Subject: Three belt-driven linear actuators for machine builders

Hello,

We supply machine builders with ready-made axes. They want rodless belt-driven linear actuators that bolt straight into transfer and pick-and-place machines. We need a large size in two strokes and a small size, 400 of each of the three a year, at a middle price. Other strokes will follow to order.

Ratings:
- Large: 25 kg, strokes of 1,500 and 500 mm, thrust 100 N, peak 300 N.
- Small: 3 kg, 300 mm stroke, 42 N, peak 126 N.
- All: 2,000 mm/s, repeatability ±0.04 mm, continuous running at rated thrust, 5 to 40 °C.
- The payload may hang 197 mm to the side on the large size, 72 mm on the small.
- 230 V, 500 W of motor power for the three; a 24 V signal near each end of travel; no cable to the carriage.

Room:
- Large: 180 mm wide over everything, load face at most 105 mm high.
- Long one: stroke plus 480 mm. Loads overhang its drive end, so nothing there may stand above the load face.
- Short one: stroke plus 410 mm, with 160 mm of height free at the drive end. Operators lean on it with up to 150 N, which must not stop it.
- Small: stroke plus 300 mm, load face at most 60 mm high, 150 mm free at the drive end. They stand side by side at 110 mm pitch, and chips fall on them.
- The three together: 45 kg at most.

Fixed hole patterns:
- Large carriage: eight M6, 123 mm across, 70 and 122 mm along; two 6 mm dowels 123 mm apart.
- Small carriage: four M5 at 45 x 42 mm; two 3 mm dowels on a diagonal, 31 x 42 mm.
- Underneath: M6 screws in two rows 44 mm apart at 200 mm pitch (large); M4 threads in rows 51 mm apart at 40 mm pitch (small).

The maker is a machine shop without gear-cutting machines. Tooling money stretches to simple dies, not to moulds.

Regards

The designer's answer:

**What the ratings ask for**

- Large overhang: 245 N x 0.197 m = 48 N m of roll. Small: 29 N x 0.072 m = 2.1 N m.
- Large acceleration: with a carriage of about 1.6 kg, 300 N / 26.6 kg = 11 m/s². Full speed takes 2² / (2 x 11.3) = 0.18 m, so two ramps fit even the 500 mm stroke.
- Small acceleration: 126 N / 3.4 kg = 37 m/s², or 54 mm to full speed.

**Choices that the room decides**

| Question | Taken | Weighed against it | Why that loses |
|---|---|---|---|
| Large guide | two 15 mm rails, 78 apart | one such rail | 48 N m across 15 mm is 3.2 kN on its ball rows; across 78 mm it is 0.62 kN |
| Large drive | 3:1 toothed belt | pulley on the motor | 0.64 N m / 100 N is a pitch radius of 6.4 mm, and the motor shaft alone has 5.5 |
| Long one's motor | level, behind the head | upright | its belt box would reach 143 mm, far above the load face |
| Short one's motor | upright | level | stroke plus 468 mm, over the 410 allowed |
| Small motor | upright on the end block | lying across | 65 mm of body and 88 of motor exceed the 110 pitch |
| Small pulley | in its own bearings | on the motor shaft | two belt runs pull 240 N; such a shaft takes about 78 N |

**Two ways to let the carriage out**

The large body is a trough with a fixed roof. The carriage reaches out under the roof's hems, and its two arms rise outside them to a load face at 92 mm. The arms put the M6 holes 123 mm apart. The roof can only be held at its ends, so two deep ribs stiffen it. Their feet hang 1.5 mm above acetal skids on the carriage.

Chips fall on the small one, so it opens upward only through a 24 mm slot. A 30 x 0.1 mm magnetic steel strip closes this slot and lies on a magnet strip along each edge. Two acetal shoes lift the strip over the table, and lips on the slider cover lay it back. One 42 mm wide rail carries the load, with its face at 54 mm.

**The large drive**

A 200 W motor gives 0.64 N m at 3,000 rpm. Pulleys of 20 and 60 teeth turn a 24-tooth, 5 mm pitch pulley at 1,000 rpm: 120 mm a turn, 2,000 mm/s. Thrust is 0.64 x 3 / 0.0191 = 100.5 N before losses.

The span between carriage and motor can be short, and then it loses nearly all of the 300 N peak. The 22 mm belt therefore needs about 300 N a run. The drive pulley then sees up to about 880 N, which two 6001 bearings, one on each side, share almost equally; the one beside the reduction belt also carries about 1.5 times that belt's overhung pull.

The idler sits in a sliding fork with 7 mm of travel. Two jack screws push it from an anchor on the floor, and four M4 screws lock it: 4 x 2.5 kN x 0.15 = 1.5 kN of friction against at most 880 N.

**The small drive**

2,000 mm/s at 3,000 rpm needs 40 mm a turn. At 3 mm pitch, 14 teeth are the fewest that give it: 42 mm, 2,857 rpm and 0.32 / 0.00668 = 48 N.

Of 972 mm of free belt, the motor-side span can be as short as 106 mm. It loses 126 x 866 / 972 = 112 N at peak, so I set 120 N a run.

The pulley is a hollow shaft between a 6705 and a 688 bearing. At 240 N they take 128 and 112 N. The motor shaft hangs free in its bore and drives it through four squeezed urethane cushions, which add no backlash. The idler pin carries 2 x (120 + 126 x 406 / 972) = 345 N.

**Pieces and how they are made**

A new stroke changes only the lengths of profiles, rails, belt and strips, and the number of holes along them. That makes extrusion dies pay at 400 of each a year; moulds would not.

| Pieces | Material | Process, and what it asks |
|---|---|---|
| Large bases, roofs, carriages; small side covers | aluminium 6063-T6 | extruded, so every long feature is in the section; then sawn, drilled, seats milled |
| Small base | aluminium 6063-T6 | flat bar with a milled rail seat |
| End plates, motor plates, housings, bearing caps, belt box covers, blocks, belt clamps, holders, tension anchors, small carriage and table | aluminium 6061-T6 | milled; pockets have cutter-sized corners |
| Drive housing lids | aluminium 5052-H32 | laser-cut, countersunk |
| Sensor flags, strip clamps, flat belt clamp | stainless steel 304 | laser-cut; the flags bent |
| Drive shafts, large idler axles | steel C45 | turned, journals ground |
| Small idler axle | alloy steel 42CrMo4 | turned, ground |
| Small pulley, coupling hub, collar, spacer | free-cutting steel 11SMnPb30 | turned; pulley teeth milled one by one on a dividing head |
| Skids, strip shoes, slider cover | acetal | milled |
| Coupling cushions | polyurethane | cut from cord |

Rails with blocks, motors, belts, the large pulleys, idlers, bearings, buffers and sensors are bought.

**Where travel ends**

Fork sensors clamp in a T-slot along the flank. On the large size they trip 5 and 3 mm past the stroke, and urethane buffers follow at 33 and 31 mm. The way between is for shock absorbers on the machine's frame, and the flag's tab is 36 mm wide so that it still darkens its sensor at the buffers. The small one's home sensor is already dark at the idler end of the stroke. Its other sensor trips 3 mm past the stroke, and its buffers stand at 7 and 8 mm.

**Cables, assembly and service**

Motors and sensors stand still, so no cable moves. Each motor has power and encoder sockets and an earth wire to a screw on the body.

Large: rails, blocks and carriage first, then the drive head, idler fork and belt, then the motor and its belt box, and last the idler end plate, roof and sensors. To bolt the body down or to retension the main belt, only the roof comes off, after any load on the carriage.

Small: the belt clamp is closed in the open on top of the ball block, and the carriage is lowered over it. The side covers, strip and slider cover follow. The idler's lock screws are reached through the slot once the strip's end is lifted.

**Check against the brief**

| Target | Verdict |
|---|---|
| Strokes, 400 a year, other strokes | strokes met: 1,500, 500 and 300 mm, others by length; machine hours for 400 of each to be worked out |
| 25 kg at 197 mm; 3 kg at 72 mm | met: the worse large rail carries 123 + 619 = 742 N on two blocks of 7.8 kN each, and at peak thrust 282 N x 0.197 m = 56 N m of yaw adds 0.7 kN sideways on each pair, 80 mm apart; the small block (8.9 kN) sees 2.1 N m of roll and 8 of yaw, or 50 N across its 42 mm rail and about 0.3 kN over half its 57 mm of steel |
| 100 / 300 N, large | missed by the losses: 100.5 / 302 N before belt, bearing and guide friction. 100 N x 2 m/s is already 200 W, so the losses need larger motors. Question to the buyer: may the three exceed 500 W, or may the large ones fall short of 100 / 300 N by these losses? |
| 42 / 126 N, small | met at the belt: 48 N less 1 to 2 N of bearing drag, with the drive's torque limited to 126 N; not shown at the carriage: friction of guide and strip to be tested. The torque limit must rise by it, and above 4 N the buyer must be asked to allow more than 500 W for a larger motor |
| 2,000 mm/s | met, with no spare motor speed on the large size |
| ±0.04 mm | to be tested |
| Continuous at rated thrust, 5 to 40 °C | small: within the motor's rating if that friction stays below 4 N; large: short by the losses above; warm running to be tested |
| 230 V, 500 W | met: 200 + 200 + 100 W |
| 24 V signals, no moving cable | met |
| Large width 180, load face 105 | met: about 164 over sensors and earth wire; 92 |
| Long one: stroke + 480, drive below load face | met: + 468; 73 mm high |
| Short one: stroke + 410, 160 high | met: + 404; 143 |
| 150 N leaning on the short one | to be tested: 1.1 mm of sag along the middle against 1.5 of room, but on its edge the roof also twists and may land on the skids; if their drag stops the carriage, the roof needs a thicker shell |
| Small: stroke + 300, face 60, 150 high, 110 pitch | met: + 260; 54; 135; about 98 with leads |
| Chips | covered from above; sealing to be tested |
| 45 kg | met: about 39 kg, estimated |
| Hole patterns | met: large 123 x 70 and 122, dowels 123, underneath 44 x 200; small 45 x 42, dowels 31 x 42, underneath 51 x 40 |
| Cost | not costed; pieces, dies and bought parts must be priced to show a middle price |

Weak spots:
- The long roof sags about 1 mm under its own weight and 8 mm under 100 N. Nobody may lean on it while it runs. On both large ones 25 kg also pass a leaning hand at 2 m/s, so the assembly instructions demand a fixed guard on the machine's frame that screens off the travel of carriage and load; beside the short one it must bear the 150 N as well.
- The large side slots are open to dust.
- A large carriage at full speed carries 0.5 x 26.6 x 2² = 53 J, and its buffers are good for about 20 J. The servo drive must ramp it down inside the stroke. Should the drive fail, the load can break loose on the buffers alone, so the assembly instructions demand a shock absorber at each end, on the machine's frame and in line with the load's centre of gravity. It has 25 mm of stroke and its own end stop, and takes at least 53 + 300 x 0.025 = 61 J at 2 m/s, with 61 / 0.025 = 2.4 kN on average. Set to touch 5 mm past the stroke, it ends at 30 mm, just before the buffers. This room costs 40 mm of length and leaves 6 mm on the short one.
- The small one brings 0.5 x 3.4 x 2² = 6.8 J plus its thrust, and by their volume of rubber its buffers are good for about 7 J. Over half their 12 mm that makes 6.8 + 126 x 0.006 = 7.6 J, so they must grow; the length has 40 mm to spare. A run into them at full speed must then be tested before release.
- Shuttling 25 kg without pauses is limited to an rms acceleration of 100 / 26.6 = 3.8 m/s².
- The small belt reaches 232 N, close to the roughly 240 N it is allowed. A pretension set 7% high uses that up, a warm body tightens the belt too, and the torque limit raised for friction adds up to 4 N. Its maker must confirm the limit for all three, or a stronger belt is needed.
- On the short one, a load that overhangs the carriage by more than about 65 mm at the drive end meets the belt box, and one of more than about 35 mm can hit it before the absorber has stopped it. On the small one, a load that overhangs the table by more than about 65 mm there meets the motor, and one of more than about 50 mm can hit it before the buffers have stopped it. The assembly instructions must rule such loads out.

The model below still has the 200 W motors; guard and absorbers belong to the machine and aren't drawn. Neither large actuator can be released before the buyer has answered on power; the small one doesn't wait for this, but does for larger buffers and the run into them, and for the answers on its belt and friction.

design.py (build123d, millimetres) builds the pieces and their assembly, and ends with product, the parts list, where each made piece names the folder of its shop programs. Its other words: bodies: what moves as one, the first standing still; joins: how the copies of a body hold; joints: a tree, each at 0 in the pose drawn; couples: gears, screws, belts and cables; cables: drawn only; order: each copy with the way it comes from, and how far; show: about six seconds of the product at work; stands: false if it is held, hung or bolted down; mounted: what a wall, door or bench holds; bends: pressed aside as the other moves; carries: the load of its use; yearly: how many are made in a year; spec: the ratings, loads, sizes and flows of such a product; drives: what moves each axis; tools: tool points with their payload; tolerances: datums, sizes and fits that matter, by piece. Part 1 of 3:

FILE: design.py
"""Three rodless timing-belt linear actuators of one series: size 135 long, size 135 short and size 65."""
import math
from collections import defaultdict
from functools import cache

from build123d import *


# ---------------------------------------------------------------- standard sizes
UP, DOWN, FRONT, BACK, LEFT, RIGHT = (0, 0, 1), (0, 0, -1), (0, -1, 0), (0, 1, 0), (-1, 0, 0), (1, 0, 0)
PITCH = {3: 0.5, 4: 0.7, 5: 0.8, 6: 1.0}
CLEAR = {3: 3.4, 4: 4.5, 5: 5.5, 6: 6.6}
SINK = {3: 6.0, 4: 7.5, 5: 9.5, 6: 11.0}  # counterbores for ISO 4762
CONE = {3: 6.8, 4: 9.1}  # countersinks for ISO 10642
FLUSH = 0.07  # an M4 head lies so far under its countersink's rim
POINT = 140  # drill point
LEAD = 0.5  # lead-in chamfer of fits
SLIP = 0.05  # play of a spigot, off the shaft
SLIDE, TIGHT, KEY_TIGHT = 0.02, 0.01, 0.02  # play of a sliding fit, off the shaft; interference of a pressed bearing ring, and of a key or dowel
B6001, B686, B688, B6705 = (12, 28, 8), (6, 13, 5), (8, 16, 5), (25, 32, 4)  # ball bearings: bore, outside, width
# Belt teeth: pitch, land under the pitch line, back over it, half a tooth (along, depth), groove width, groove depth
S5M = (5, 0.48, 0.97, ((0.6, 1.9), (1.15, 1.3), (1.45, 0)), 3.0, 2.05)
HTD3M = (3, 0.38, 0.8, ((0.35, 1.15), (0.88, 0.55), (1.05, 0)), 2.2, 1.28)
STUD, STUD_THREAD, STUD_AF, HEX_NUT_T = 8, 9.1, 7, 3.2  # M4 buffers, standoffs and nuts: stud, the thread that takes it, across flats, nut


def pitch_radius(form, teeth):
    return form[0] * teeth / (2 * math.pi)


def loop_length(form, n1, n2, centres):
    r1, r2 = pitch_radius(form, n1), pitch_radius(form, n2)
    a = math.asin((r1 - r2) / centres)
    return 2 * centres * math.cos(a) + r1 * (math.pi + 2 * a) + r2 * (math.pi - 2 * a)


def centre_distance(form, n1, n2, length):
    centres = length / 3
    for _ in range(20):
        centres += (length - loop_length(form, n1, n2, centres)) / 2
    return centres


def grid(dx, dy, x=0, y=0):
    """The four corners of a dx by dy pattern about (x, y)."""
    return [(x + i * dx / 2, y + j * dy / 2) for i, j in ((1, 1), (-1, 1), (-1, -1), (1, -1))]


def pair(y, x=0):
    return [(x, -y), (x, y)]


def rect(x0, x1, y0, y1, r=0):
    return [(x0, y0, r), (x1, y0, r), (x1, y1, r), (x0, y1, r)]


def both_sides(half):
    """An outline from its half on the side of +u."""
    return [*half, *[(-u, *rest) for u, *rest in reversed(half) if u]]


# ---------------------------------------------------------------- where the three units lie (middle of the idler end, underside)
LONG_AT, SHORT_AT, NARROW_AT = (0, 0, 0), (-390, -406, 0), (-683, 365, 0)
LONG_STROKE, SHORT_STROKE, NARROW_STROKE = 1500, 500, 300
LONG_POSE, SHORT_POSE, NARROW_POSE = 255, 500, 0

# ---------------------------------------------------------------- sensor slot and fork sensor
SLOT_MOUTH, SLOT_LIP, SLOT_HIGH, SLOT_DEEP = 3.4, 1.2, 5.9, 4.2  # T-slot for M3 square nuts, DIN 557
NUT_AF, NUT_T = 5.5, 2.4
SENSOR_T, SENSOR_W, SENSOR_TOP, SENSOR_BOTTOM = 7, 13.4, 18, -20  # heights from the middle of the slot
SENSOR_FOOT, SENSOR_EAR, SENSOR_HOLES, FORK_GAP, FORK_DEEP = 2.3, 8, 20, 5, 9
FORK_OUT = SENSOR_FOOT + SENSOR_W / 2
LEAD_D, LEAD_BEND, LEAD_TAIL = 2, 6, 22

# ---------------------------------------------------------------- size 135: body
WIDTH, DEAD_LENGTH, PLATE_T = 135, 318, 12
HALF = WIDTH / 2
HOME = 190  # middle of the carriage from the idler end, at the end of the stroke; past both ends there is way for the machine's shock absorbers, 25 long
WALL_TOP, WALL_KNEE, WALL_T, SLOT_Z = 47, 43, 9, 27
FLOOR, TROUGH_Z, SEAT_Z, SHOULDER_H, SHOULDER_W = 10, 12, 20, 2, 2.5
RAIL_Y, RAIL_W, RAIL_H, RAIL_PITCH, RAIL_END, RAIL_SINK, RAIL_GAP = 39, 15, 12.5, 60, 20, 5.3, 4
RAIL_FLOAT = 0.3  # the far rail is aligned to the near one
RAIL_HOLES = {LONG_STROKE: 29, SHORT_STROKE: 13}
BAY = RAIL_Y - RAIL_W / 2 - 1  # half the belt bay between the rail seats
BLOCK_W, BLOCK_H, BLOCK_L, BLOCK_STEEL, BLOCK_HOLES, BLOCK_X, BLOCK_LIFT = 34, 24, 57, 40, 26, 40, 4.5
FOOT_Y, FOOT_PITCH, FOOT_END, FOOT_SINK = 22, 200, 77, 5  # mounting holes
END_SCREWS = [(s * y, z) for y, z in ((62.5, 38), (60, 6.5), (45.5, 6.5)) for s in (-1, 1)]
END_SINK, END_THREAD, RAIL_THREAD = 4.4, 10, 10.5
COVER_HALF, COVER_EAVE, COVER_APEX, COVER_R, COVER_HEM, COVER_T, COVER_PLAY = 54.5, 79.6, 89.5, 275, 60, 2, 0.5
COVER_LINE, LINE_W, LINE_DEEP = 21, 2, 0.4
COVER_SCREW_Y, COVER_SCREW_X, COVER_SCREW_Z, PAD_W = 25, 7.5, 83.4, 12
RIB_Y, RIB_Z, RIB_FOOT = 42, 63, 6  # two ribs stiffen the cover, and their feet rest on the carriage's skids when it is leant on
LEDGE_HALF, LEDGE_LOW, LEDGE_TOP, LEDGE_L = 32, 70, 80, 14
NOTCH_H, NOTCH_DEEP, NOTCH_R = 6, 5, 2.25
EARTH = (30, 17)  # earth screw on the far flank: from the drive end, and its height
SENSOR_IN, SENSOR_SPAN = 167, 44  # first sensor from the idler end; the two stand this much more than the stroke apart, and trip before the buffers

# ---------------------------------------------------------------- size 135: carriage
CARRIAGE_L, EAR_IN, EAR_TOP, EAR_LOW = 140, 56.5, 92, 50
DECK_LOW, DECK_TOP, WELL_HALF, WELL_Z, KEEL_Z = SEAT_Z + BLOCK_H, 56, 20.5, 51, 42
SKID_L, SKID_W, SKID_T, SKID_EDGE, SKID_HOLES, SKID_SINK, SKID_SINK_D = 100, 12, 5.5, 1.5, 80, 3, 8.5  # the ribs meet the skids 2.5 before the hems would meet the deck
LOAD_Y, LOAD_X, LOAD_THREAD, LOAD_PIN, LOAD_PIN_DEEP = 61.5, (35, 61), 12, 6, 10
BLOCK_SINK = 4.5
FLAG_L, FLAG_LOW, FLAG_TOP, FLAG_T, FLAG_R, FLAG_HOLES, FLAG_Z, FLAG_THREAD = 70, 54, 67, 1, 1, 50, 60, 6.5
TAB_W, TAB_STEP, TAB_LOW = 36, 48, 39  # the tab is still in the fork when the carriage meets its buffers
CLAMP_X, CLAMP_L, CLAMP_W, CLAMP_HOLES, CLAMP_GROOVES, CLAMP_WEB = 45, 36, 40, (24, 31), 7, 3
CLAMP_LAND, CLAMP_RELIEF, CLAMP_PLAY, CLAMP_SQUEEZE = 11.5, 2.3, 0.1, 0.15  # half the toothed land, the step beside it, and what the cap takes off the belt

# ---------------------------------------------------------------- size 135: belt, idler and drive head
BELT_W, PULLEY_TEETH, AXIS_Z = 22, 24, 38
PULLEY_R = pitch_radius(S5M, PULLEY_TEETH)
CLAMP_T = round(AXIS_Z + PULLEY_R - S5M[1] - WELL_Z, 1)
FACE_W, FLANGE_T, FLANGE_D, HUB_D, HUB_L = 24, 1.5, 41, 30, 8
PULLEY_W = FACE_W + 2 * FLANGE_T
IDLER_X, AXLE_HEAD, AXLE_LEAD, AXLE_SCREW_Y = 38.5, 16, 1, 18.3
COLLAR_D, COLLAR_L, COLLAR_SEAT, SPACER_D = 15.5, 4.4, 15.8, 16
HOLDER_FRONT, HOLDER_REAR, HOLDER_TOP, FORK_HALF, CHEEK_HALF, FORK_FRONT, FORK_R = -32, 17, 50, 14.7, 22, -26, 8.5
HOLDER_HALF, HOLDER_FOOT, TUNNEL_TOP, LOCK_X, LOCK_Y, LOCK_TRAVEL = 30, 17, 26, (-20, 8), 26, 7
TENSION_Y, TENSION_Z = 18.3, 19  # the tension screws push the holder's cheeks, and their sockets look into the open belt bay
ANCHOR_X, ANCHOR_T, ANCHOR_FOOT, ANCHOR_H, ANCHOR_WAY = 83, 14, 6.5, 13.5, 14
BUFFER_D, BUFFER_L, BUFFER_Y, BUFFER_Z, POST_L = 15, 15, 36, 50, 60  # two on each end plate meet the deck; at the idler end they stand on posts beside the holder
WAY_W, WAY_H, WAY_R = 30, 8, 3.2  # belt ways in the drive end plate
HEAD_X, HEAD_BACK, HEAD_BOX, HEAD_CAP, HEAD_HALF = 43, 32, 30, 35, 30  # housing faces from the middle of the drive pulley
POCKET = rect(-25, 25, -16, 23, 6.5)
WINDOW = rect(-14, 14, -23.5, 23.5, 5.5)
HEAD_SCREWS, HEAD_SINK, HEAD_THREAD = grid(44, 34), 5.4, 11
HEAD_PINS, PIN_D, PIN_L, PIN_IN, PIN_ROOM = pair(22), 4, 16, 8, 8.5
CAP_SCREWS, CAP_THREAD = grid(50, 50), 10.2
SLOT_SCREWS, SLOT_THREAD = grid(52, 52), 7.5  # they lock the motor plate, and a key reaches them past the reduction belt
LID_T, LID_SCREWS, LID_THREAD = 3, grid(38, 50, 0, (HEAD_CAP - HEAD_BOX) / 2), 6.5
CAP_W, CAP_T, CAP_SPIGOT, CAP_RELIEF = 64, 3, 2.4, 22
WAVE_OD, WAVE_ID, WAVE_T, WAVE_HIGH = 27.6, 23, 0.3, 1.4  # a wave washer, 3.4 high when free, takes up the shaft's end play
HEAD_W = HEAD_BOX + HEAD_CAP
SEAT_D, SHAFT_OUT, SHAFT_TAIL = 14, 40, 2.1
FAR_BEARING = CAP_SPIGOT + WAVE_HIGH - HEAD_W  # its outer face along the shaft, from the face that carries the box
SHAFT_CLIP = (11.5, 1.1, 1.0)  # DIN 471 12 x 1: groove, its width, ring
MAIN_KEY, BOX_KEY = (5, 25, 3.0, -37.5), (4, 20, 2.5, 28.5)  # DIN 6885: width, length, depth in the shaft, middle
BIG_TEETH, SMALL_TEETH, BOX_BELT, BOX_BELT_W, BOX_FACE, SPACER_L = 60, 20, 264, 20, 22, 11.5
BIG_HUB, SMALL_HUB, BOX_HUB_L, SMALL_FLANGE = 28, 22, 7, 25
MOTOR_X = centre_distance(HTD3M, BIG_TEETH, SMALL_TEETH, BOX_BELT)
BOX = rect(-35, 105, -35, 35, 1)
BOX_PLATE_T, BOX_COVER_H, BOX_WALL, BOX_FLOOR, BOX_R, BOX_EDGE = 10, 35, 3, 3, 6.5, 0.8
BOX_SCREWS, BOX_BOSS, BOX_SINK_D, BOX_SINK = pair(28.5, 38), 5, 8.5, 2.2
BOX_TRAVEL, BOX_SLOT_SINK, BOX_SHAFT_HOLE = 3, 4, 22
PILOT_D, PILOT_L, MOTOR_BOLTS, MOTOR_FLANGE, MOTOR_SHAFT, MOTOR_SHAFT_L, MOTOR_FLAT = 50, 3, 70, 7, 11, 30, 0.5
MOTOR_SCREWS = grid(MOTOR_BOLTS / math.sqrt(2), MOTOR_BOLTS / math.sqrt(2))

# ---------------------------------------------------------------- size 65 (x from the idler end)
N_WIDTH, N_HEIGHT, N_LENGTH, N_HOME = 65, 42, NARROW_STROKE + 260, 110
N_HALF = N_WIDTH / 2
N_END_T, N_BLOCK_L, N_IDLER_NOSE, N_DRIVE_NOSE, N_CORNER, N_REAR_R = 6, 78, 13, 15, 1.5, 3
N_BODY = N_LENGTH - N_BLOCK_L - N_END_T  # base and side covers
N_WALL, N_SLOT_Z, N_SLOT_WALL, N_OPEN, N_SIDE_IN, N_SIDE_Z, N_SIDE_THREAD = 1.6, 32, 1.3, 12, 8, 19, 7.5
MAGNET_W, MAGNET_T, N_LEDGE_T = 3, 1, 1.2  # a magnet strip lies in a rebate along each edge of the slot, under the sealing strip
N_HEEL_T, N_HEEL_H = 2.2, 8  # a side cover that is pressed in meets the base with this heel before it meets the ball block
N_BASE_W, N_BASE_T, N_SEAT_Z, N_SEAT_RUNOUT, N_SEAT_R = 60, 9, 7.5, 7, 5.5
# The guide has the sizes of MGW15H: two rows of holes in the rail, and M4 x 4.2 in the block
N_RAIL_W, N_RAIL_H, N_RAIL_L, N_RAIL_X, N_RAIL_PITCH, N_RAIL_HOLES, N_RAIL_ROWS, N_RAIL_SINK = 42, 9.5, 400, -261, 40, 10, 23, 4.5
N_BALL_W, N_BALL_H, N_BALL_L, N_BALL_STEEL, N_BALL_LIFT, N_BALL_HOLES, N_BALL_THREAD = 60, 16, 74, 57, 3.4, grid(35, 45), 4.2
N_FOOT_Y, N_FOOT_END, N_FOOT_HOLES = 25.5, 83, 10
N_NOSE_Y, N_NOSE_THREAD, N_NOSE_KNEE, N_NOSE_TOP, N_NOSE_SHOULDER = 8, 8.2, 22.5, 35, 21
N_NOSE = both_sides([(N_HALF - N_WALL, N_BASE_T), (N_HALF - N_WALL, N_NOSE_KNEE), (N_NOSE_SHOULDER, N_NOSE_TOP), (N_OPEN - 0.2, N_NOSE_TOP, 4.5), (N_OPEN - 0.2, N_HEIGHT)])
N_PRETENSION = 120  # N in each run of the HTD 3M belt, so that neither goes slack at peak thrust
N_BELT_W, N_BELT_Z, N_TEETH, N_IDLER_TEETH, N_FACE, N_FLANGE_T, N_FLANGE_D, N_IDLER_FLANGE = 12, 30.3, 14, 20, 13, 1, 16, 22
N_PULLEY_R, N_IDLER_R = pitch_radius(HTD3M, N_TEETH), pitch_radius(HTD3M, N_IDLER_TEETH)
N_MOTOR_X, N_PLATE_L, N_PLATE_T, N_PILOT, N_PILOT_L, N_BOLTS, N_FLANGE, N_SHAFT, N_SHAFT_L = -530, 60, 5, 30, 2.5, 46, 5, 8, 25
N_MOTOR_SCREWS, N_MOTOR_THREAD = grid(N_BOLTS / math.sqrt(2), N_BOLTS / math.sqrt(2)), 7.5
N_SPIGOT_D, N_SPIGOT, N_SPIGOT_SEAT = 36, 2, 2.5
N_ROOM_R, N_ROOM_Z, N_THROAT, N_THROAT_R = 8.5, 21, 28.5, 4.5  # the room's wall leads the belt round the pulley, and is too near for a tooth to jump
N_WINDOW = rect(-12, 12, N_ROOM_Z, 37.5, 4.5)
# The motor pulley is a hollow shaft in two bearings of its own. The motor's shaft hangs clear in its bore, and turns it through an elastic coupling in its cup
N_PULLEY_BORE, N_BORE_SPARE, N_RELIEF_D, N_RELIEF_W, N_RIM_T, N_RIM_FLARE, N_PULLEY_EDGE = 8.3, 0.5, 10, 1, 2, 0.9, 0.3  # the teeth run out into a relief at each end
N_CUP_D, N_CUP_BORE, N_CUP_FLOOR, N_CUP_ROOM, N_CUP_GAP = 27, 16.6, 1.2, 30, 0.5
N_UPPER_Z, N_LOWER_Z, N_END_PLAY, N_FLOAT = N_HEIGHT - N_SPIGOT_SEAT, 15, 0.15, 0.5  # undersides of the bearings: the upper one locates the pulley, the lower one floats
N_TIGHT = 0.005  # interference of the lower bearing's small inner ring
N_HUB_D, N_HUB_L, N_HUB_GAP, N_NOTCH_L = 16, 5.2, 0.4, 4.3  # the coupling's hub, its gap to the motor's pilot, and its blind notches
CUSHIONS, CUSHION_CIRCLE, CUSHION_D, CUSHION_L, CUSHION_SEAT = 4, 17.5, 5, 4.5, 4.8  # urethane cushions lie squeezed between hub and cup, without backlash
N_BUFFER_D, N_BUFFER_L, N_BUFFER_Y, N_BUFFER_Z, N_POST_L = 10, 12, 19, 29.5, 35  # two on each end block; at the idler end they stand on posts beside the idler
N_IDLER_X, N_IDLER_Y = -45, N_IDLER_R - N_PULLEY_R  # the larger idler stands aside, so that the clamped run is parallel to the rail
N_HOLDER_FRONT, N_HOLDER_REAR, N_HOLDER_HALF, N_HOLDER_T = -12, 23, 22, 12
N_LOCK, N_LOCK_TRAVEL = pair(8, 16.5), 4  # a key reaches the lock screws through the slot, once the end of the strip is lifted
N_TENSION_Y, N_TENSION_Z, N_TENSION_SINK, N_TENSION_THREAD = 16, 13.5, 3.2, 14
N_AXLE_D, N_AXLE_PRESS, N_AXLE_IN, N_AXLE_FLANGE, N_AXLE_FLANGE_T, N_AXLE_TIP = 8, 0.03, 11, 10, 1.2, 2.2
E_CLIP = (4, 0.75, 0.7, 9, 3.3)  # DIN 6799 4: groove, its width, clip, outside, gap
N_IDLER_W = N_FACE + 2 * N_FLANGE_T
N_DECK = N_SEAT_Z + N_BALL_H
N_FOOT_HALF, N_FOOT_T, N_CORE_HALF, N_REBATE_HALF, N_REBATE_R, N_NECK_HALF, N_NECK_LOW = 26, 4.3, 18.5, 25, 5.5, 10, 41
N_SHOULDER_TOP = 39.3  # the carriage's shoulders run under the side covers, and its roof rises between them
N_LIP_HALF, N_LIP_TOP = 11.3, 42.2  # the lips that locate the table's neck
N_WAY_NEAR, N_WAY_FAR, N_WAY_TOP = -12, 13.6, 36.9  # the way for belt and clamp under the carriage
N_CLAMP_L, N_CLAMP_T, N_CLAMP_FLAT_T, N_CLAMP_HOLES, N_CLAMP_FIRST, N_CLAMP_GROOVES = 49, 11, 2, 7, 8, 6
N_CLAMP_LAND, N_CLAMP_RISE = 12.6, 1.1  # the flat plate closes on this land, between the ends of the belt
N_CLAMP_H, N_CLAMP_BACK = 2 * (N_WAY_TOP - N_BELT_Z), round(N_CLAMP_T - N_PULLEY_R + HTD3M[1], 1)  # the toothed plate: its height, and its back from the middle
N_TABLE_L, N_TABLE_HALF, N_TABLE_LOW, N_TABLE_TOP, N_TABLE_X, N_RAMP = 70, 26.5, 42.6, 46, (8.5, 18), 1
SHOE_X, SHOE_W, SHOE_L, SHOE_LOW, SHOE_TOP, SHOE_R, SHOE_TIGHT = 28.5, 10, 32, 44, 47, 30, 0.08  # two crowned shoes lift the strip clear of the table
N_PAD_L, N_PAD_W, N_PAD_R, N_PAD_TOP, N_PADS = 20, 8, 2, 54, grid(45, 42)
N_PINS, N_PIN_D, N_PIN_DEEP = [(-15.5, -21), (15.5, 21)], 3, 6
SLIDER_L, SLIDER_W, SLIDER_LOW, SLIDER_TOP, SLIDER_T, SLIDER_WALL, SLIDER_PLAY, SLIDER_SCREWS = 115, 60, 42.6, 51, 2.5, 2, 0.2, grid(10, 42)
SLIDER_LIP_HALF, SLIDER_LIP_LOW = 14, 42.25  # a lip under each end wall lays the strip back on its magnets
STRIP_W, STRIP_T, STRIP_CLAMP_L, STRIP_CLAMP_T, STRIP_HOLES, STRIP_THREAD = 30, 0.1, 12, 1.5, 9.5, 5.2
STRIP_TRAVEL, STRIP_FOOT = 3, 52  # the strip's holes are slots; its slopes reach the covers so far from the middle of the table
STRIP_ENDS = (-489, -12)  # middles of the strip clamps
N_EARTH, N_EARTH_THREAD = (-553, 14), 8  # earth screw on the far flank
N_FLAG_W, N_FLAG_IN, N_FLAG_LOW, N_SENSORS = 24, 17, 44, (-112, -433)  # the home sensor, and the limit sensor at the motor end
N_BLADE_L, N_BLADE_H = 8, 5.5  # the flag's blade runs on toward the motor, so that the limit sensor trips before the buffer


# ================================================================ outlines and holes
def corners(points):
    """For each corner (u, v, radius): where its rounding starts, its middle and its end, and the radius, negative for a right turn."""
    out = []
    for i, p in enumerate(points):
        here, r = Vector(p[:2]), p[2] if len(p) > 2 else 0
        back, on = ((Vector(points[(i + k) % len(points)][:2]) - here).normalized() for k in (-1, 1))
        half = math.radians(back.get_angle(on)) / 2
        reach = r / math.tan(half)
        middle = here + (back + on).normalized() * (r / math.sin(half) - r) if r else here
        out.append((here + back * reach, middle, here + on * reach, math.copysign(r, on.cross(back).Z)))
    return out


def outline(points):
    """The face inside a polygon with rounded corners."""
    edges, turns = [], corners(points)
    for (start, middle, end, r), after in zip(turns, turns[1:] + turns[:1]):
        if r:
            edges.append(Edge.make_three_point_arc(start, middle, end))
        if (after[0] - end).length > 1e-5:
            edges.append(Edge.make_line(end, after[0]))
    face = Face(Wire(edges))
    return face if face.normal_at().Z > 0 else -face


def turned(points):
    """The solid of a half section (radius, z) about Z."""
    return Solid.revolve(Plane.XZ * outline(points), 360, Axis.Z)


def tip(d):
    return d / 2 / math.tan(math.radians(POINT / 2))


def drill_depth(size, thread):
    return thread + 2 * PITCH[size]


def tapped(size, thread):
    """A blind tapped hole at each current location."""
    core, deep = size - PITCH[size], drill_depth(size, thread)
    add(turned([(0, 0), (size / 2, 0), (size / 2, -thread), (core / 2, -thread), (core / 2, -deep), (0, -deep - tip(core))]), mode=Mode.SUBTRACT)


def through(d, deep):
    add(turned([(0, 0), (d / 2, 0), (d / 2, -deep), (0, -deep)]), mode=Mode.SUBTRACT)


def bored(d, deep):
    """A reamed or bored seat with its lead-in."""
    add(turned([(0, 0), (d / 2 + LEAD, 0), (d / 2, -LEAD), (d / 2, -deep), (0, -deep)]), mode=Mode.SUBTRACT)


def pin_hole(d, deep):
    """A blind reamed hole with its lead-in and the pilot drill's point."""
    r = d / 2 - 0.1
    add(turned([(0, 0), (d / 2 + LEAD, 0), (d / 2, -LEAD), (d / 2, -deep), (r, -deep), (r, -deep - 1), (0, -deep - 1 - tip(2 * r))]), mode=Mode.SUBTRACT)


def sunk(size, sink, deep, d=None):
    """A counterbored clearance hole."""
    r = (d or SINK[size]) / 2
    add(turned([(0, 0), (r, 0), (r, -sink), (CLEAR[size] / 2, -sink), (CLEAR[size] / 2, -deep), (0, -deep)]), mode=Mode.SUBTRACT)


def coned(size, deep, above=0.0):
    """A countersunk clearance hole; the cone runs on above the head where the face is curved."""
    r, c = CONE[size] / 2, CLEAR[size] / 2
    add(turned([(0, above), (r + above, above), (c, c - r), (c, -deep), (0, -deep)]), mode=Mode.SUBTRACT)


def facing(way, at):
    """The plane at that coordinate which looks along way. Its u and v are (y, z) across x, (x, z) across y and (x, y) across z; u is reversed on -x and +y, v on -z."""
    normal = Vector({"X": (1, 0, 0), "Y": (0, 1, 0), "Z": (0, 0, 1)}[way[1]])
    u = {"+X": (0, 1, 0), "-X": (0, -1, 0), "+Y": (-1, 0, 0)}.get(way, (1, 0, 0))
    return Plane(origin=normal * at, x_dir=u, z_dir=normal * int(way[0] + "1"))


def t_slot(flank, z):
    """The sensor slot in a flank, going up."""
    lip, back, m, h = flank - SLOT_LIP, flank - SLOT_DEEP, SLOT_MOUTH / 2, SLOT_HIGH / 2
    return [(flank, z - m, 0.4), (lip, z - m, 0.4), (lip, z - h, 0.3), (back, z - h, 0.4), (back, z + h, 0.4), (lip, z + h, 0.3), (lip, z + m, 0.4), (flank, z + m, 0.4)]


# ================================================================ size 135: body
def base_length(stroke):
    return stroke + DEAD_LENGTH - 2 * PLATE_T


def base_section(stock=0.0):
    """The base extrusion; stock is what it has on the rail seats and shoulders before they are milled."""
    def half(room):
        edge, wall = RAIL_Y + RAIL_W / 2, HALF - WALL_T
        shoulder = edge - stock if stock else edge + room
        return [(HALF, 0, 0.5), *t_slot(HALF, SLOT_Z), (HALF, WALL_KNEE, 2), (HALF - 1.3, WALL_TOP, 0.5), (wall + 4.5, WALL_TOP, 0.5), (wall, WALL_TOP - 4.5, 2), (wall, TROUGH_Z, 2),
                (edge + SHOULDER_W, TROUGH_Z, 2), (edge + SHOULDER_W, SEAT_Z + SHOULDER_H, 0.5), (shoulder, SEAT_Z + SHOULDER_H), (shoulder, SEAT_Z + stock), (BAY, SEAT_Z + stock), (BAY, FLOOR, 0.4)]
    return half(RAIL_FLOAT) + [(-u, *rest) for u, *rest in reversed(half(0))]


def rail_holes(stroke):
    return [RAIL_END + k * RAIL_PITCH for k in range(RAIL_HOLES[stroke])]


def base_holes(stroke):
    """Rail screws, idler screws and mounting holes, from the drive end."""
    end = base_length(stroke) + PLATE_T
    rails = [p for x in rail_holes(stroke) for p in pair(RAIL_Y, RAIL_GAP + x)]
    idler = [p for x in LOCK_X for p in pair(LOCK_Y, end - IDLER_X + x)] + pair(LOCK_Y, end - ANCHOR_X)
    feet = [p for x in range(FOOT_END, base_length(stroke) - FOOT_END + 1, FOOT_PITCH) for p in pair(FOOT_Y, x - FOOT_END / 2)]
    return rails, idler, feet


def base(stroke):
    rails, idler, feet = base_holes(stroke)
    with BuildPart() as part:
        with BuildSketch(Plane.YZ):
            add(outline(base_section()))
        extrude(amount=base_length(stroke))
        with Locations(facing("+Z", SEAT_Z)), Locations(*rails):
            tapped(4, RAIL_THREAD)
        with Locations(facing("+Z", FLOOR)):
            with Locations(*idler):
                through(4, FLOOR)
            with Locations(*feet):
                sunk(6, FOOT_SINK, FLOOR)
        with Locations(facing("-X", 0), facing("+X", base_length(stroke))), Locations(*END_SCREWS):
            tapped(4, END_THREAD)
        with Locations(facing("+Y", HALF)), Locations((-EARTH[0], EARTH[1])):
            through(4, WALL_T)
    return part.part


@cache
def make_long_base():
    return base(LONG_STROKE)


@cache
def make_short_base():
    return base(SHORT_STROKE)


def roof(y):
    """Height of the straight lines that the cover's arch is tangent to."""
    return COVER_APEX - (COVER_APEX - COVER_EAVE) * abs(y) / COVER_HALF


def cover_section():
    inner = COVER_HALF - COVER_T
    with BuildSketch() as section:
        add(outline(both_sides([(COVER_HALF, COVER_HEM, 0.8), (COVER_HALF, COVER_EAVE, 3), (0, COVER_APEX, COVER_R)])))
        crown = section.sketch.bounding_box().max.Y
        room = outline(both_sides([(inner, COVER_HEM - 1), (inner, roof(inner) - COVER_T, 1), (0, COVER_APEX - COVER_T, COVER_R - COVER_T)]))
        for side in (-1, 1):  # screw pads and ribs
            room -= outline(rect(side * COVER_SCREW_Y - PAD_W / 2, side * COVER_SCREW_Y + PAD_W / 2, LEDGE_TOP, COVER_APEX, 0.5))
            room -= outline(rect(side * RIB_Y - COVER_T / 2, side * RIB_Y + COVER_T / 2, RIB_Z + COVER_T / 2, COVER_APEX))
            room -= outline(rect(side * RIB_Y - RIB_FOOT / 2, side * RIB_Y + RIB_FOOT / 2, RIB_Z, RIB_Z + COVER_T, 0.8))
        add(room, mode=Mode.SUBTRACT)
        r = (LINE_W ** 2 / 4 + LINE_DEEP ** 2) / (2 * LINE_DEEP)
        with Locations(*[(y, crown - y * y / (2 * COVER_R) + r - LINE_DEEP) for y in (-COVER_LINE, 0, COVER_LINE)]):
            Circle(r, mode=Mode.SUBTRACT)  # three fine lines along the top
    return section.sketch


def cover_holes(stroke):
    return [p for x in (COVER_SCREW_X, base_length(stroke) - COVER_SCREW_X) for p in pair(COVER_SCREW_Y, x)]


def cover(stroke):
    with BuildPart() as part:
        extrude(facing("+X", COVER_PLAY) * cover_section(), amount=base_length(stroke) - 2 * COVER_PLAY, dir=(1, 0, 0))
        with Locations(facing("+Z", COVER_SCREW_Z)), Locations(*cover_holes(stroke)):
            coned(4, COVER_SCREW_Z - LEDGE_TOP + 1, above=2)
    return part.part


@cache
def make_long_cover():
    return cover(LONG_STROKE)


@cache
def make_short_cover():
    return cover(SHORT_STROKE)


END_OUTLINE = both_sides([(HALF, 0, 0.5), (HALF, SLOT_Z - NOTCH_H / 2), (HALF - NOTCH_DEEP, SLOT_Z - NOTCH_H / 2, NOTCH_R), (HALF - NOTCH_DEEP, SLOT_Z + NOTCH_H / 2, NOTCH_R),
                          (HALF, SLOT_Z + NOTCH_H / 2), (HALF, WALL_KNEE, 2), (COVER_HALF + 1, COVER_EAVE, 2), (0, COVER_APEX, COVER_R)])
LEDGE = rect(-LEDGE_HALF, LEDGE_HALF, LEDGE_LOW, LEDGE_TOP, 2)
BELT_WAYS = [rect(-WAY_W / 2, WAY_W / 2, z - WAY_H / 2, z + WAY_H / 2, WAY_R) for z in (AXIS_Z - round(PULLEY_R), AXIS_Z + round(PULLEY_R))]
PLATE_SCREWS = [(y, AXIS_Z + z) for y, z in HEAD_SCREWS]
PLATE_PINS = [(y, AXIS_Z) for _, y in HEAD_PINS]
BUFFERS = [(y, BUFFER_Z) for _, y in pair(BUFFER_Y)]


@cache
def make_idler_end_plate():
    """Its outer face lies on z = 0, and y is up."""
    with BuildPart() as part:
        with BuildSketch():
            add(outline(END_OUTLINE))
        extrude(amount=PLATE_T)
        with BuildSketch(Plane.XY.offset(PLATE_T)):  # the ledge that carries the cover
            add(outline(LEDGE))
        extrude(amount=LEDGE_L)
        with Locations(facing("-Z", 0)), Locations(*[(y, -z) for y, z in END_SCREWS]):
            sunk(4, END_SINK, PLATE_T)
        with Locations(facing("+Y", LEDGE_TOP)), Locations(*[(y, PLATE_T + COVER_SCREW_X) for _, y in pair(COVER_SCREW_Y)]):
            through(4, LEDGE_TOP - LEDGE_LOW)
        with Locations(facing("+Z", PLATE_T)), Locations(*BUFFERS):
            tapped(4, STUD_THREAD)
    return part.part


@cache
def make_drive_end_plate():
    with BuildPart() as part:
        add(make_idler_end_plate())
        with BuildSketch():
            add([outline(way) for way in BELT_WAYS])
        extrude(amount=PLATE_T, mode=Mode.SUBTRACT)
        with Locations(facing("+Z", PLATE_T)), Locations(*PLATE_SCREWS):
            sunk(5, HEAD_SINK, PLATE_T)
        with Locations(facing("-Z", 0)), Locations(*[(y, -z) for y, z in PLATE_PINS]):
            pin_hole(PIN_D + SLIP, PIN_ROOM)
    return part.part


# ================================================================ size 135: carriage
def carriage_section(stock=0.0):
    """The carriage extrusion; stock is what it has on the ears and block seats before they are milled."""
    keel, seat = RAIL_Y - BLOCK_W / 2 + stock, DECK_LOW - stock
    return both_sides([(keel, KEEL_Z), (keel, seat), (EAR_IN, seat), (EAR_IN, DECK_LOW + 2.5), (EAR_IN + 3.5, EAR_LOW, 2), (HALF, EAR_LOW, 0.5), (HALF, EAR_TOP + stock), (EAR_IN, EAR_TOP + stock),
                       (EAR_IN, DECK_TOP, 0.5), (WELL_HALF, DECK_TOP, 0.5), (WELL_HALF, WELL_Z, 0.5)])


BLOCK_PLACES = grid(2 * BLOCK_X, 2 * RAIL_Y)
BLOCK_SCREWS = [p for x, y in BLOCK_PLACES for p in grid(BLOCK_HOLES, BLOCK_HOLES, x, y)]
CLAMP_SCREWS = [p for x in (-CLAMP_X, CLAMP_X) for p in grid(*CLAMP_HOLES, x)]
LOAD_HOLES = [p for x in LOAD_X for p in grid(2 * x, 2 * LOAD_Y)]
FLAG_SCREWS = [(x, FLAG_Z) for x in (-FLAG_HOLES / 2, FLAG_HOLES / 2)]
SKID_SCREWS = grid(SKID_HOLES, 2 * RIB_Y)


@cache
def make_carriage():
    with BuildPart() as part:
        with BuildSketch(Plane.YZ):
            add(outline(carriage_section()))
        extrude(amount=CARRIAGE_L / 2, both=True)
        with Locations(facing("+Z", EAR_TOP)):
            with Locations(*LOAD_HOLES):
                tapped(6, LOAD_THREAD)
            with Locations(*pair(LOAD_Y)):
                pin_hole(LOAD_PIN, LOAD_PIN_DEEP)
        with Locations(facing("+Z", DECK_TOP)):
            with Locations(*BLOCK_SCREWS):
                sunk(4, BLOCK_SINK, DECK_TOP - DECK_LOW)
            with Locations(*SKID_SCREWS):
                through(4, DECK_TOP - DECK_LOW)
        with Locations(facing("+Z", WELL_Z)), Locations(*CLAMP_SCREWS):
            through(4, WELL_Z - KEEL_Z)
        with Locations(facing("-Y", -HALF)), Locations(*FLAG_SCREWS):
            tapped(4, FLAG_THREAD)
    return part.part


SKID_OUTLINE = rect(-SKID_L / 2, SKID_L / 2, -SKID_W / 2, SKID_W / 2, 3)
SKID_SINKS = [(x, 0) for x in (-SKID_HOLES / 2, SKID_HOLES / 2)]


@cache
def make_cover_skid():
    with BuildPart() as part:
        with BuildSketch():
            add(outline(SKID_OUTLINE))
        extrude(amount=SKID_T)
        chamfer(part.faces().sort_by(Axis.Z)[-1].edges(), SKID_EDGE)
        with Locations(facing("+Z", SKID_T)), Locations(*SKID_SINKS):
            sunk(4, SKID_SINK, SKID_T, SKID_SINK_D)
    return part.part


def groove(form):
    """The groove for one belt tooth, cut down from v = 0."""
    w, deep = form[4], form[5]
    return outline([(-w / 2, 1), (-w / 2, -deep, w / 2), (w / 2, -deep, w / 2), (w / 2, 1)])


CLAMP_OUTLINE = rect(-CLAMP_L / 2, CLAMP_L / 2, -CLAMP_W / 2, CLAMP_W / 2, 2)
CLAMP_TEETH = [(k - CLAMP_GROOVES // 2) * S5M[0] for k in range(CLAMP_GROOVES)]
CLAMP_LEG = CLAMP_RELIEF + S5M[1] + S5M[2] - CLAMP_SQUEEZE


@cache
def make_toothed_clamp_plate():
    with BuildPart() as part:
        with BuildSketch():
            add(outline(CLAMP_OUTLINE))
        extrude(amount=CLAMP_T)
        with BuildSketch(Plane.XZ), Locations(*[(x, CLAMP_T) for x in CLAMP_TEETH]):
            add(groove(S5M))
        extrude(amount=CLAMP_W, both=True, mode=Mode.SUBTRACT)
        with Locations(*[(0, y, CLAMP_T) for _, y in pair(CLAMP_LAND + CLAMP_W / 2)]):
            Box(CLAMP_L, CLAMP_W, 2 * CLAMP_RELIEF, mode=Mode.SUBTRACT)
        with Locations(facing("+Z", CLAMP_T)), Locations(*grid(*CLAMP_HOLES)):
            through(CLEAR[4], CLAMP_T)
    return part.part


@cache
def make_clamp_cap():
    """Its legs centre the belt and stand on the toothed plate, so that the screws clamp through metal."""
    with BuildPart() as part:
        with BuildSketch():
            add(outline(CLAMP_OUTLINE))
            with Locations(*grid(*CLAMP_HOLES)):
                Circle(CLEAR[4] / 2, mode=Mode.SUBTRACT)
        extrude(amount=CLAMP_LEG + CLAMP_WEB)
        with BuildSketch():
            Rectangle(CLAMP_L, 2 * (CLAMP_LAND + CLAMP_PLAY))
        extrude(amount=CLAMP_LEG, mode=Mode.SUBTRACT)
    return part.part


@cache
def make_sensor_flag():
    """It lies against y = 0; z is the height in the unit."""
    t, r, out = FLAG_T, FLAG_R, FORK_OUT + FLAG_T / 2
    with BuildPart() as part:
        with BuildSketch(Plane.XZ):
            add(outline(rect(-FLAG_L / 2, FLAG_L / 2, FLAG_LOW, FLAG_TOP, 1)))
            with Locations(*FLAG_SCREWS):
                Circle(CLEAR[4] / 2, mode=Mode.SUBTRACT)
        extrude(amount=t)
        with BuildSketch(Plane.YZ):  # the cranked tab that cuts the beam
            add(outline([(0, FLAG_LOW), (0, TAB_STEP, r + t), (t - out, TAB_STEP, r), (t - out, TAB_LOW), (-out, TAB_LOW), (-out, TAB_STEP + t, r + t), (-t, TAB_STEP + t, r), (-t, FLAG_LOW)]))
        extrude(amount=TAB_W / 2, both=True)
    return part.part


# ================================================================ size 135: idler
LOCK_SLOTS = [p for x in LOCK_X for p in pair(LOCK_Y, x)]
TENSION = [(y, TENSION_Z - FLOOR) for _, y in pair(TENSION_Y)]
COLLAR_END = PULLEY_W / 2 + COLLAR_L  # the floor of the collar's seat in the far cheek


@cache
def make_idler_holder():
    """x = 0 is the axle; z is the height in the unit."""
    with BuildPart() as part:
        with BuildSketch(facing("+X", HOLDER_FRONT)):
            add(outline(both_sides([(HOLDER_HALF, FLOOR), (HOLDER_HALF, HOLDER_FOOT), (CHEEK_HALF, HOLDER_FOOT), (CHEEK_HALF, HOLDER_TOP)])))
            add(outline(rect(-FORK_HALF, FORK_HALF, 0, TUNNEL_TOP)), mode=Mode.SUBTRACT)  # the lower run of the belt passes here
        extrude(amount=HOLDER_REAR - HOLDER_FRONT)
        with BuildSketch():  # the fork
            add(outline(rect(FORK_FRONT, 2 * HOLDER_REAR, -FORK_HALF, FORK_HALF, FORK_R)))
        extrude(amount=HOLDER_TOP, mode=Mode.SUBTRACT)
        with BuildSketch(), Locations(*LOCK_SLOTS):
            SlotCenterToCenter(LOCK_TRAVEL, CLEAR[4])
        extrude(amount=HOLDER_FOOT, mode=Mode.SUBTRACT)
        with Locations(facing("-Y", -CHEEK_HALF)), Locations((0, AXIS_Z)):
            bored(AXLE_HEAD, CHEEK_HALF)
            through(COLLAR_SEAT, CHEEK_HALF + COLLAR_END)
            through(B6001[0], 2 * CHEEK_HALF)
        with Locations(facing("+X", HOLDER_REAR)), Locations((-AXLE_SCREW_Y, AXIS_Z)):
            through(4, HOLDER_REAR)
    return part.part


@cache
def make_tension_anchor():
    """It stands on the floor in front of the holder, and the lower run of the belt passes between its posts."""
    with BuildPart() as part:
        with BuildSketch(Plane.YZ):
            add(outline(both_sides([(HOLDER_HALF, 0), (HOLDER_HALF, ANCHOR_FOOT), (CHEEK_HALF, ANCHOR_FOOT), (CHEEK_HALF, ANCHOR_H), (ANCHOR_WAY, ANCHOR_H), (ANCHOR_WAY, ANCHOR_FOOT)])))
            with Locations(*TENSION):
                Circle(4 / 2, mode=Mode.SUBTRACT)
        extrude(amount=ANCHOR_T / 2, both=True)
        with Locations(facing("+Z", ANCHOR_FOOT)), Locations(*pair(LOCK_Y)):
            through(CLEAR[4], ANCHOR_FOOT)
    return part.part


def sleeve(outside, bore, length):
    with BuildPart() as part:
        with BuildSketch():
            Circle(outside / 2)
            Circle(bore / 2, mode=Mode.SUBTRACT)
        extrude(amount=length)
    return part.part


SLEEVES = {"idler collar": (COLLAR_D, B6001[0] + 0.1, COLLAR_L), "shaft spacer": (SPACER_D, B6001[0] + 0.1, SPACER_L)}


@cache
def make_idler_collar():
    return sleeve(*SLEEVES["idler collar"])


@cache
def make_shaft_spacer():
    return sleeve(*SLEEVES["shaft spacer"])


AXLE_L, AXLE_SHOULDER = 2 * CHEEK_HALF, CHEEK_HALF - PULLEY_W / 2
AXLE_R, AXLE_HEAD_R = (B6001[0] - SLIDE) / 2, (AXLE_HEAD - SLIDE) / 2
AXLE_PROFILE = [(0, 0), (AXLE_HEAD_R - LEAD, 0), (AXLE_HEAD_R, LEAD), (AXLE_HEAD_R, AXLE_SHOULDER - LEAD), (AXLE_HEAD_R - LEAD, AXLE_SHOULDER), (AXLE_R, AXLE_SHOULDER),
                (AXLE_R, AXLE_L - AXLE_LEAD), (AXLE_R - AXLE_LEAD, AXLE_L), (0, AXLE_L)]


@cache
def make_idler_axle():
    """Its head sits in the near cheek, and its shoulder holds the idler's inner rings against the collar."""
    with BuildPart() as part:
        with BuildSketch(Plane.XZ):
            add(outline(AXLE_PROFILE))
        revolve(axis=Axis.Z)
    return part.part


# ================================================================ size 135: drive head
HEAD_OUTLINE = rect(-HEAD_BACK, HEAD_X, -HEAD_BOX, HEAD_CAP)


@cache
def make_drive_housing():
    """The shaft runs along y through the origin, and the box is on the side of -y. Turned over, it takes the box on the other flank."""
    with BuildPart() as part:
        with BuildSketch():
            add(outline(HEAD_OUTLINE))
            add(outline(POCKET), mode=Mode.SUBTRACT)
        extrude(amount=HEAD_HALF, both=True)
        with BuildSketch(Plane.YZ):
            add(outline(WINDOW))
        extrude(amount=HEAD_X, mode=Mode.SUBTRACT)
        for flank, screws, size, deep in ((facing("-Y", -HEAD_BOX), SLOT_SCREWS, 4, SLOT_THREAD), (facing("+Y", HEAD_CAP), CAP_SCREWS, 5, CAP_THREAD)):
            with Locations(flank):
                bored(B6001[1], HEAD_BOX)
                with Locations(*screws):
                    tapped(size, deep)
        with Locations(facing("+X", HEAD_X)):
            with Locations(*HEAD_SCREWS):
                tapped(5, HEAD_THREAD)
            with Locations(*[(y, z) for z, y in HEAD_PINS]):
                pin_hole(PIN_D - KEY_TIGHT, PIN_IN)
        for side, way in ((1, "+Z"), (-1, "-Z")):
            with Locations(facing(way, side * HEAD_HALF)), Locations(*[(x, side * y) for x, y in LID_SCREWS]):
                tapped(3, LID_THREAD)
    return part.part


LID_MIDDLE = (HEAD_CAP - HEAD_BOX) / 2
LID_HOLES = [(x, y - LID_MIDDLE) for x, y in LID_SCREWS]
LID_OUTLINE = rect(-HEAD_BACK, HEAD_X - 0.3, 0.2 - HEAD_W / 2, HEAD_W / 2 - 0.2, 0.5)

@cache
def make_housing_lid():
    with BuildPart() as part:
        with BuildSketch():
            add(outline(LID_OUTLINE))
        extrude(amount=LID_T)
        with Locations(facing("+Z", LID_T)), Locations(*LID_HOLES):
            coned(3, LID_T)
    return part.part


CAP_OUTLINE = rect(-CAP_W / 2, CAP_W / 2, -CAP_W / 2, CAP_W / 2, 1)


@cache
def make_bearing_cap():
    with BuildPart() as part:
        with BuildSketch():
            add(outline(CAP_OUTLINE))
            with Locations(*CAP_SCREWS):
                Circle(CLEAR[5] / 2, mode=Mode.SUBTRACT)
        extrude(amount=CAP_T)
        with BuildSketch(Plane.XY.offset(CAP_T)):  # the spigot bears on the wave washer
            Circle((B6001[1] - SLIP) / 2)
            Circle(CAP_RELIEF / 2, mode=Mode.SUBTRACT)
        extrude(amount=CAP_SPIGOT)
        chamfer(part.faces().sort_by(Axis.Z)[-1].outer_wire().edges(), LEAD)
    return part.part


SHAFT_SHOULDERS = (FAR_BEARING + B6001[2], -B6001[2])
SHAFT_END = FAR_BEARING - SHAFT_TAIL
JOURNAL_R, PULLEY_SEAT_R, STUB_R = (B6001[0] + TIGHT) / 2, (SEAT_D - SLIDE) / 2, (B6001[0] - SLIDE) / 2
SHAFT_PROFILE = [(0, SHAFT_END), (JOURNAL_R - 0.3, SHAFT_END), (JOURNAL_R, SHAFT_END + 0.3), (JOURNAL_R, SHAFT_SHOULDERS[0]), (PULLEY_SEAT_R - 0.3, SHAFT_SHOULDERS[0]),
                 (PULLEY_SEAT_R, SHAFT_SHOULDERS[0] + 0.3), (PULLEY_SEAT_R, SHAFT_SHOULDERS[1]), (JOURNAL_R, SHAFT_SHOULDERS[1]), (JOURNAL_R, 0), (STUB_R, LEAD),
                 (STUB_R, SHAFT_OUT - LEAD), (STUB_R - LEAD, SHAFT_OUT), (0, SHAFT_OUT)]
KEYWAYS = ((MAIN_KEY, SEAT_D / 2), (BOX_KEY, B6001[0] / 2))


@cache
def make_drive_shaft():
    """z = 0 is the face of the housing that carries the box; the keys look along +x."""
    with BuildPart() as part:
        with BuildSketch(Plane.XZ):
            add(outline(SHAFT_PROFILE))
            add(outline(rect(SHAFT_CLIP[0] / 2, SEAT_D, FAR_BEARING - SHAFT_CLIP[1], FAR_BEARING)), mode=Mode.SUBTRACT)
        revolve(axis=Axis.Z)
        for (w, length, deep, z), crown in KEYWAYS:
            with BuildSketch(facing("+X", crown - deep)), Locations((0, z)):
                SlotOverall(length, w - KEY_TIGHT, rotation=90)
            extrude(amount=deep, mode=Mode.SUBTRACT)
    return part.part


PLATE_MOTOR_SCREWS = [(MOTOR_X + x, y) for x, y in MOTOR_SCREWS]


@cache
def make_motor_plate():
    """The drive shaft stands at the origin and the motor at x = MOTOR_X; z = 0 lies on the housing."""
    with BuildPart() as part:
        with BuildSketch():
            add(outline(BOX))
            Circle(BOX_SHAFT_HOLE / 2, mode=Mode.SUBTRACT)
            with Locations(*SLOT_SCREWS):  # the plate slides with the motor to tension the belt
                SlotCenterToCenter(BOX_TRAVEL, CLEAR[4], mode=Mode.SUBTRACT)
        extrude(amount=BOX_PLATE_T)
        with BuildSketch(Plane.XY.offset(BOX_PLATE_T)), Locations(*SLOT_SCREWS):
            SlotCenterToCenter(BOX_TRAVEL, BOX_SINK_D)
        extrude(amount=-BOX_SLOT_SINK, mode=Mode.SUBTRACT)
        with Locations(facing("-Z", 0)):
            with Locations((MOTOR_X, 0)):
                bored(PILOT_D, BOX_PLATE_T)
            with Locations(*PLATE_MOTOR_SCREWS):
                through(5, BOX_PLATE_T)
            with Locations(*BOX_SCREWS):
                through(4, BOX_PLATE_T)
    return part.part


def box_room():
    """The inside of the transmission cover, with a boss for each screw."""
    x0, x1, y = BOX[0][0] + BOX_WALL, BOX[1][0] - BOX_WALL, BOX[2][1] - BOX_WALL
    x, boss = BOX_SCREWS[1][0], BOX_SCREWS[1][1] - BOX_BOSS
    upper = [(x1, y, BOX_R), (x + 2.5 * BOX_BOSS, y, BOX_R), (x + 0.8 * BOX_BOSS, boss, BOX_BOSS), (x - 0.8 * BOX_BOSS, boss, BOX_BOSS), (x - 2.5 * BOX_BOSS, y, BOX_R), (x0, y, BOX_R)]
    return upper + [(u, -v, r) for u, v, r in reversed(upper)]


@cache
def make_transmission_cover():
    with BuildPart() as part:
        with BuildSketch():
            add(outline(BOX))
        extrude(amount=BOX_COVER_H)
        chamfer(part.faces().sort_by(Axis.Z)[-1].edges(), BOX_EDGE)
        with BuildSketch():
            add(outline(box_room()))
        extrude(amount=BOX_COVER_H - BOX_FLOOR, mode=Mode.SUBTRACT)
        with Locations(facing("+Z", BOX_COVER_H)), Locations(*BOX_SCREWS):
            sunk(4, BOX_SINK, BOX_COVER_H, BOX_SINK_D)
    return part.part


# ================================================================ size 65: body (in the unit's coordinates, unless said otherwise)
N_BODY_END = N_BLOCK_L - N_LENGTH  # the drive end of base and side covers
N_SIDE_X = (N_BODY_END + N_SIDE_IN, -N_END_T - N_SIDE_IN)
N_RAIL_SCREWS = [p for k in range(N_RAIL_HOLES) for p in pair(N_RAIL_ROWS / 2, N_RAIL_X + (k - (N_RAIL_HOLES - 1) / 2) * N_RAIL_PITCH)]
N_FEET = [p for k in range(N_FOOT_HOLES) for p in pair(N_FOOT_Y, -N_FOOT_END - k * N_RAIL_PITCH)]
N_LOCK_SCREWS = [(N_IDLER_X + x, y) for x, y in N_LOCK]
N_NOSE_SCREWS = [p for x in N_SIDE_X for p in pair(N_NOSE_Y, x)]
N_SEAT = rect(N_RAIL_X - N_RAIL_L / 2 - N_SEAT_RUNOUT, N_RAIL_X + N_RAIL_L / 2 + N_SEAT_RUNOUT, -N_RAIL_W / 2, N_RAIL_W / 2 + RAIL_FLOAT, N_SEAT_R)


@cache
def make_narrow_base():
    with BuildPart() as part:
        with BuildSketch():
            add(outline(rect(N_BODY_END, -N_END_T, -N_BASE_W / 2, N_BASE_W / 2)))
            with Locations(*N_RAIL_SCREWS, *N_FEET, *N_LOCK_SCREWS):
                Circle(4 / 2, mode=Mode.SUBTRACT)
        extrude(amount=N_BASE_T)
        with BuildSketch(Plane.XY.offset(N_SEAT_Z)):
            add(outline(N_SEAT))
        extrude(amount=N_BASE_T, mode=Mode.SUBTRACT)
        with Locations(facing("-Z", 0)), Locations(*N_NOSE_SCREWS):
            coned(4, N_BASE_T)
    return part.part


def side_cover_section():
    wall, boss, top = N_HALF - N_WALL, N_HALF - SLOT_DEEP - N_SLOT_WALL, N_HEIGHT - N_WALL
    low, high = (N_SLOT_Z + s * (SLOT_HIGH / 2 + N_SLOT_WALL) for s in (-1, 1))
    edge, seat = N_OPEN + MAGNET_W, N_HEIGHT - MAGNET_T
    ledge = [(edge, N_HEIGHT), (edge, seat), (N_OPEN, seat), (N_OPEN, seat - N_LEDGE_T, 0.5), (edge + 1, seat - N_LEDGE_T, 1), (edge + 2, top, 1)]
    return [(N_HALF, 0, 0.5), *t_slot(N_HALF, N_SLOT_Z), (N_HALF, N_HEIGHT, 1.5), *ledge, (wall, top, 1), (wall, high, 1),
            (boss, high, 0.5), (boss, low, 0.5), (wall, low, 1), (wall, N_HEEL_H + 0.6, 0.5), (N_HALF - N_HEEL_T, N_HEEL_H, 0.5), (N_HALF - N_HEEL_T, 0, 0.5)]


N_COVER_L = N_BODY - 0.4
N_COVER_HOLES = [(s * (N_BODY / 2 - N_SIDE_IN), N_SIDE_Z) for s in (-1, 1)]


@cache
def make_narrow_side_cover():
    """x = 0 is its middle; it serves on either side."""
    with BuildPart() as part:
        with BuildSketch(Plane.YZ):
            add(outline(side_cover_section()))
        extrude(amount=N_COVER_L / 2, both=True)
        with Locations(facing("+Y", N_HALF)), Locations(*N_COVER_HOLES):
            through(CLEAR[4], N_WALL)
    return part.part


N_DRIVE_OUTLINE = [(-N_LENGTH, -N_HALF, N_REAR_R), (N_BODY_END, -N_HALF), (N_BODY_END, N_HALF), (-N_LENGTH, N_HALF, N_REAR_R)]
N_ROOM = [(N_MOTOR_X + x, side * N_ROOM_R, r) for x, side, r in ((-N_ROOM_R, -1, N_ROOM_R), (N_THROAT, -1, N_THROAT_R), (N_THROAT, 1, N_THROAT_R), (-N_ROOM_R, 1, N_ROOM_R))]
N_WINDOW_END = N_MOTOR_X + N_THROAT - N_THROAT_R
N_BLOCK_SCREWS = [(N_MOTOR_X + x, y) for x, y in N_MOTOR_SCREWS]
N_BUFFERS = [(y, N_BUFFER_Z) for _, y in pair(N_BUFFER_Y)]
N_CUP_LOW = N_BELT_W / 2 + N_RELIEF_W  # from the middle of the belt to the pulley's cup above it, and to its rim below
N_CUP_ROOM_Z = N_BELT_Z + N_CUP_LOW - N_CUP_GAP


def nose_holes(way, nose_end, side_x, strip_x):
    """The holes by which an end block holds the buffers, the base, the side covers and the strip."""
    with Locations(facing(way, nose_end)), Locations(*N_BUFFERS):
        tapped(4, STUD_THREAD)
    with Locations(facing("-Z", N_BASE_T)), Locations(*pair(N_NOSE_Y, side_x)):
        tapped(4, N_NOSE_THREAD)
    for side, flank in ((-1, "-Y"), (1, "+Y")):
        with Locations(facing(flank, side * (N_HALF - N_WALL))), Locations((-side * side_x, N_SIDE_Z)):
            tapped(4, N_SIDE_THREAD)
    with Locations(facing("+Z", N_HEIGHT)), Locations(*pair(STRIP_HOLES, strip_x)):
        tapped(3, STRIP_THREAD)


@cache
def make_narrow_drive_block():
    with BuildPart() as part:
        with BuildSketch():
            add(outline(N_DRIVE_OUTLINE))
        extrude(amount=N_HEIGHT)
        with BuildSketch(facing("+X", N_BODY_END)):  # the nose lies on the base, inside the side covers
            add(outline(N_NOSE))
        extrude(amount=N_DRIVE_NOSE)
        with Locations((N_MOTOR_X, 0, N_HEIGHT)):
            bored(N_SPIGOT_D, N_SPIGOT_SEAT)
            through(N_CUP_ROOM, N_HEIGHT - N_CUP_ROOM_Z)
        with BuildSketch(Plane.XY.offset(N_ROOM_Z)):
            add(outline(N_ROOM))
        extrude(amount=N_HEIGHT, mode=Mode.SUBTRACT)
        with Locations((N_MOTOR_X, 0, N_ROOM_Z)):  # seat of the lower bearing
            bored(B688[1], N_ROOM_Z - N_LOWER_Z + N_FLOAT)
        with BuildSketch(facing("+X", N_WINDOW_END)):
            add(outline(N_WINDOW))
        extrude(amount=N_BLOCK_L, mode=Mode.SUBTRACT)
        with Locations(facing("+Z", N_HEIGHT)), Locations(*N_BLOCK_SCREWS):
            tapped(4, N_MOTOR_THREAD)
        with Locations(facing("+Y", N_HALF)), Locations((-N_EARTH[0], N_EARTH[1])):
            tapped(4, N_EARTH_THREAD)
        nose_holes("+X", N_BODY_END + N_DRIVE_NOSE, N_SIDE_X[0], STRIP_ENDS[0])
    return part.part


N_END_OUTLINE = [(-N_END_T, -N_HALF), (0, -N_HALF, N_CORNER), (0, N_HALF, N_CORNER), (-N_END_T, N_HALF)]
N_TENSION = [(y, N_TENSION_Z) for _, y in pair(N_TENSION_Y)]
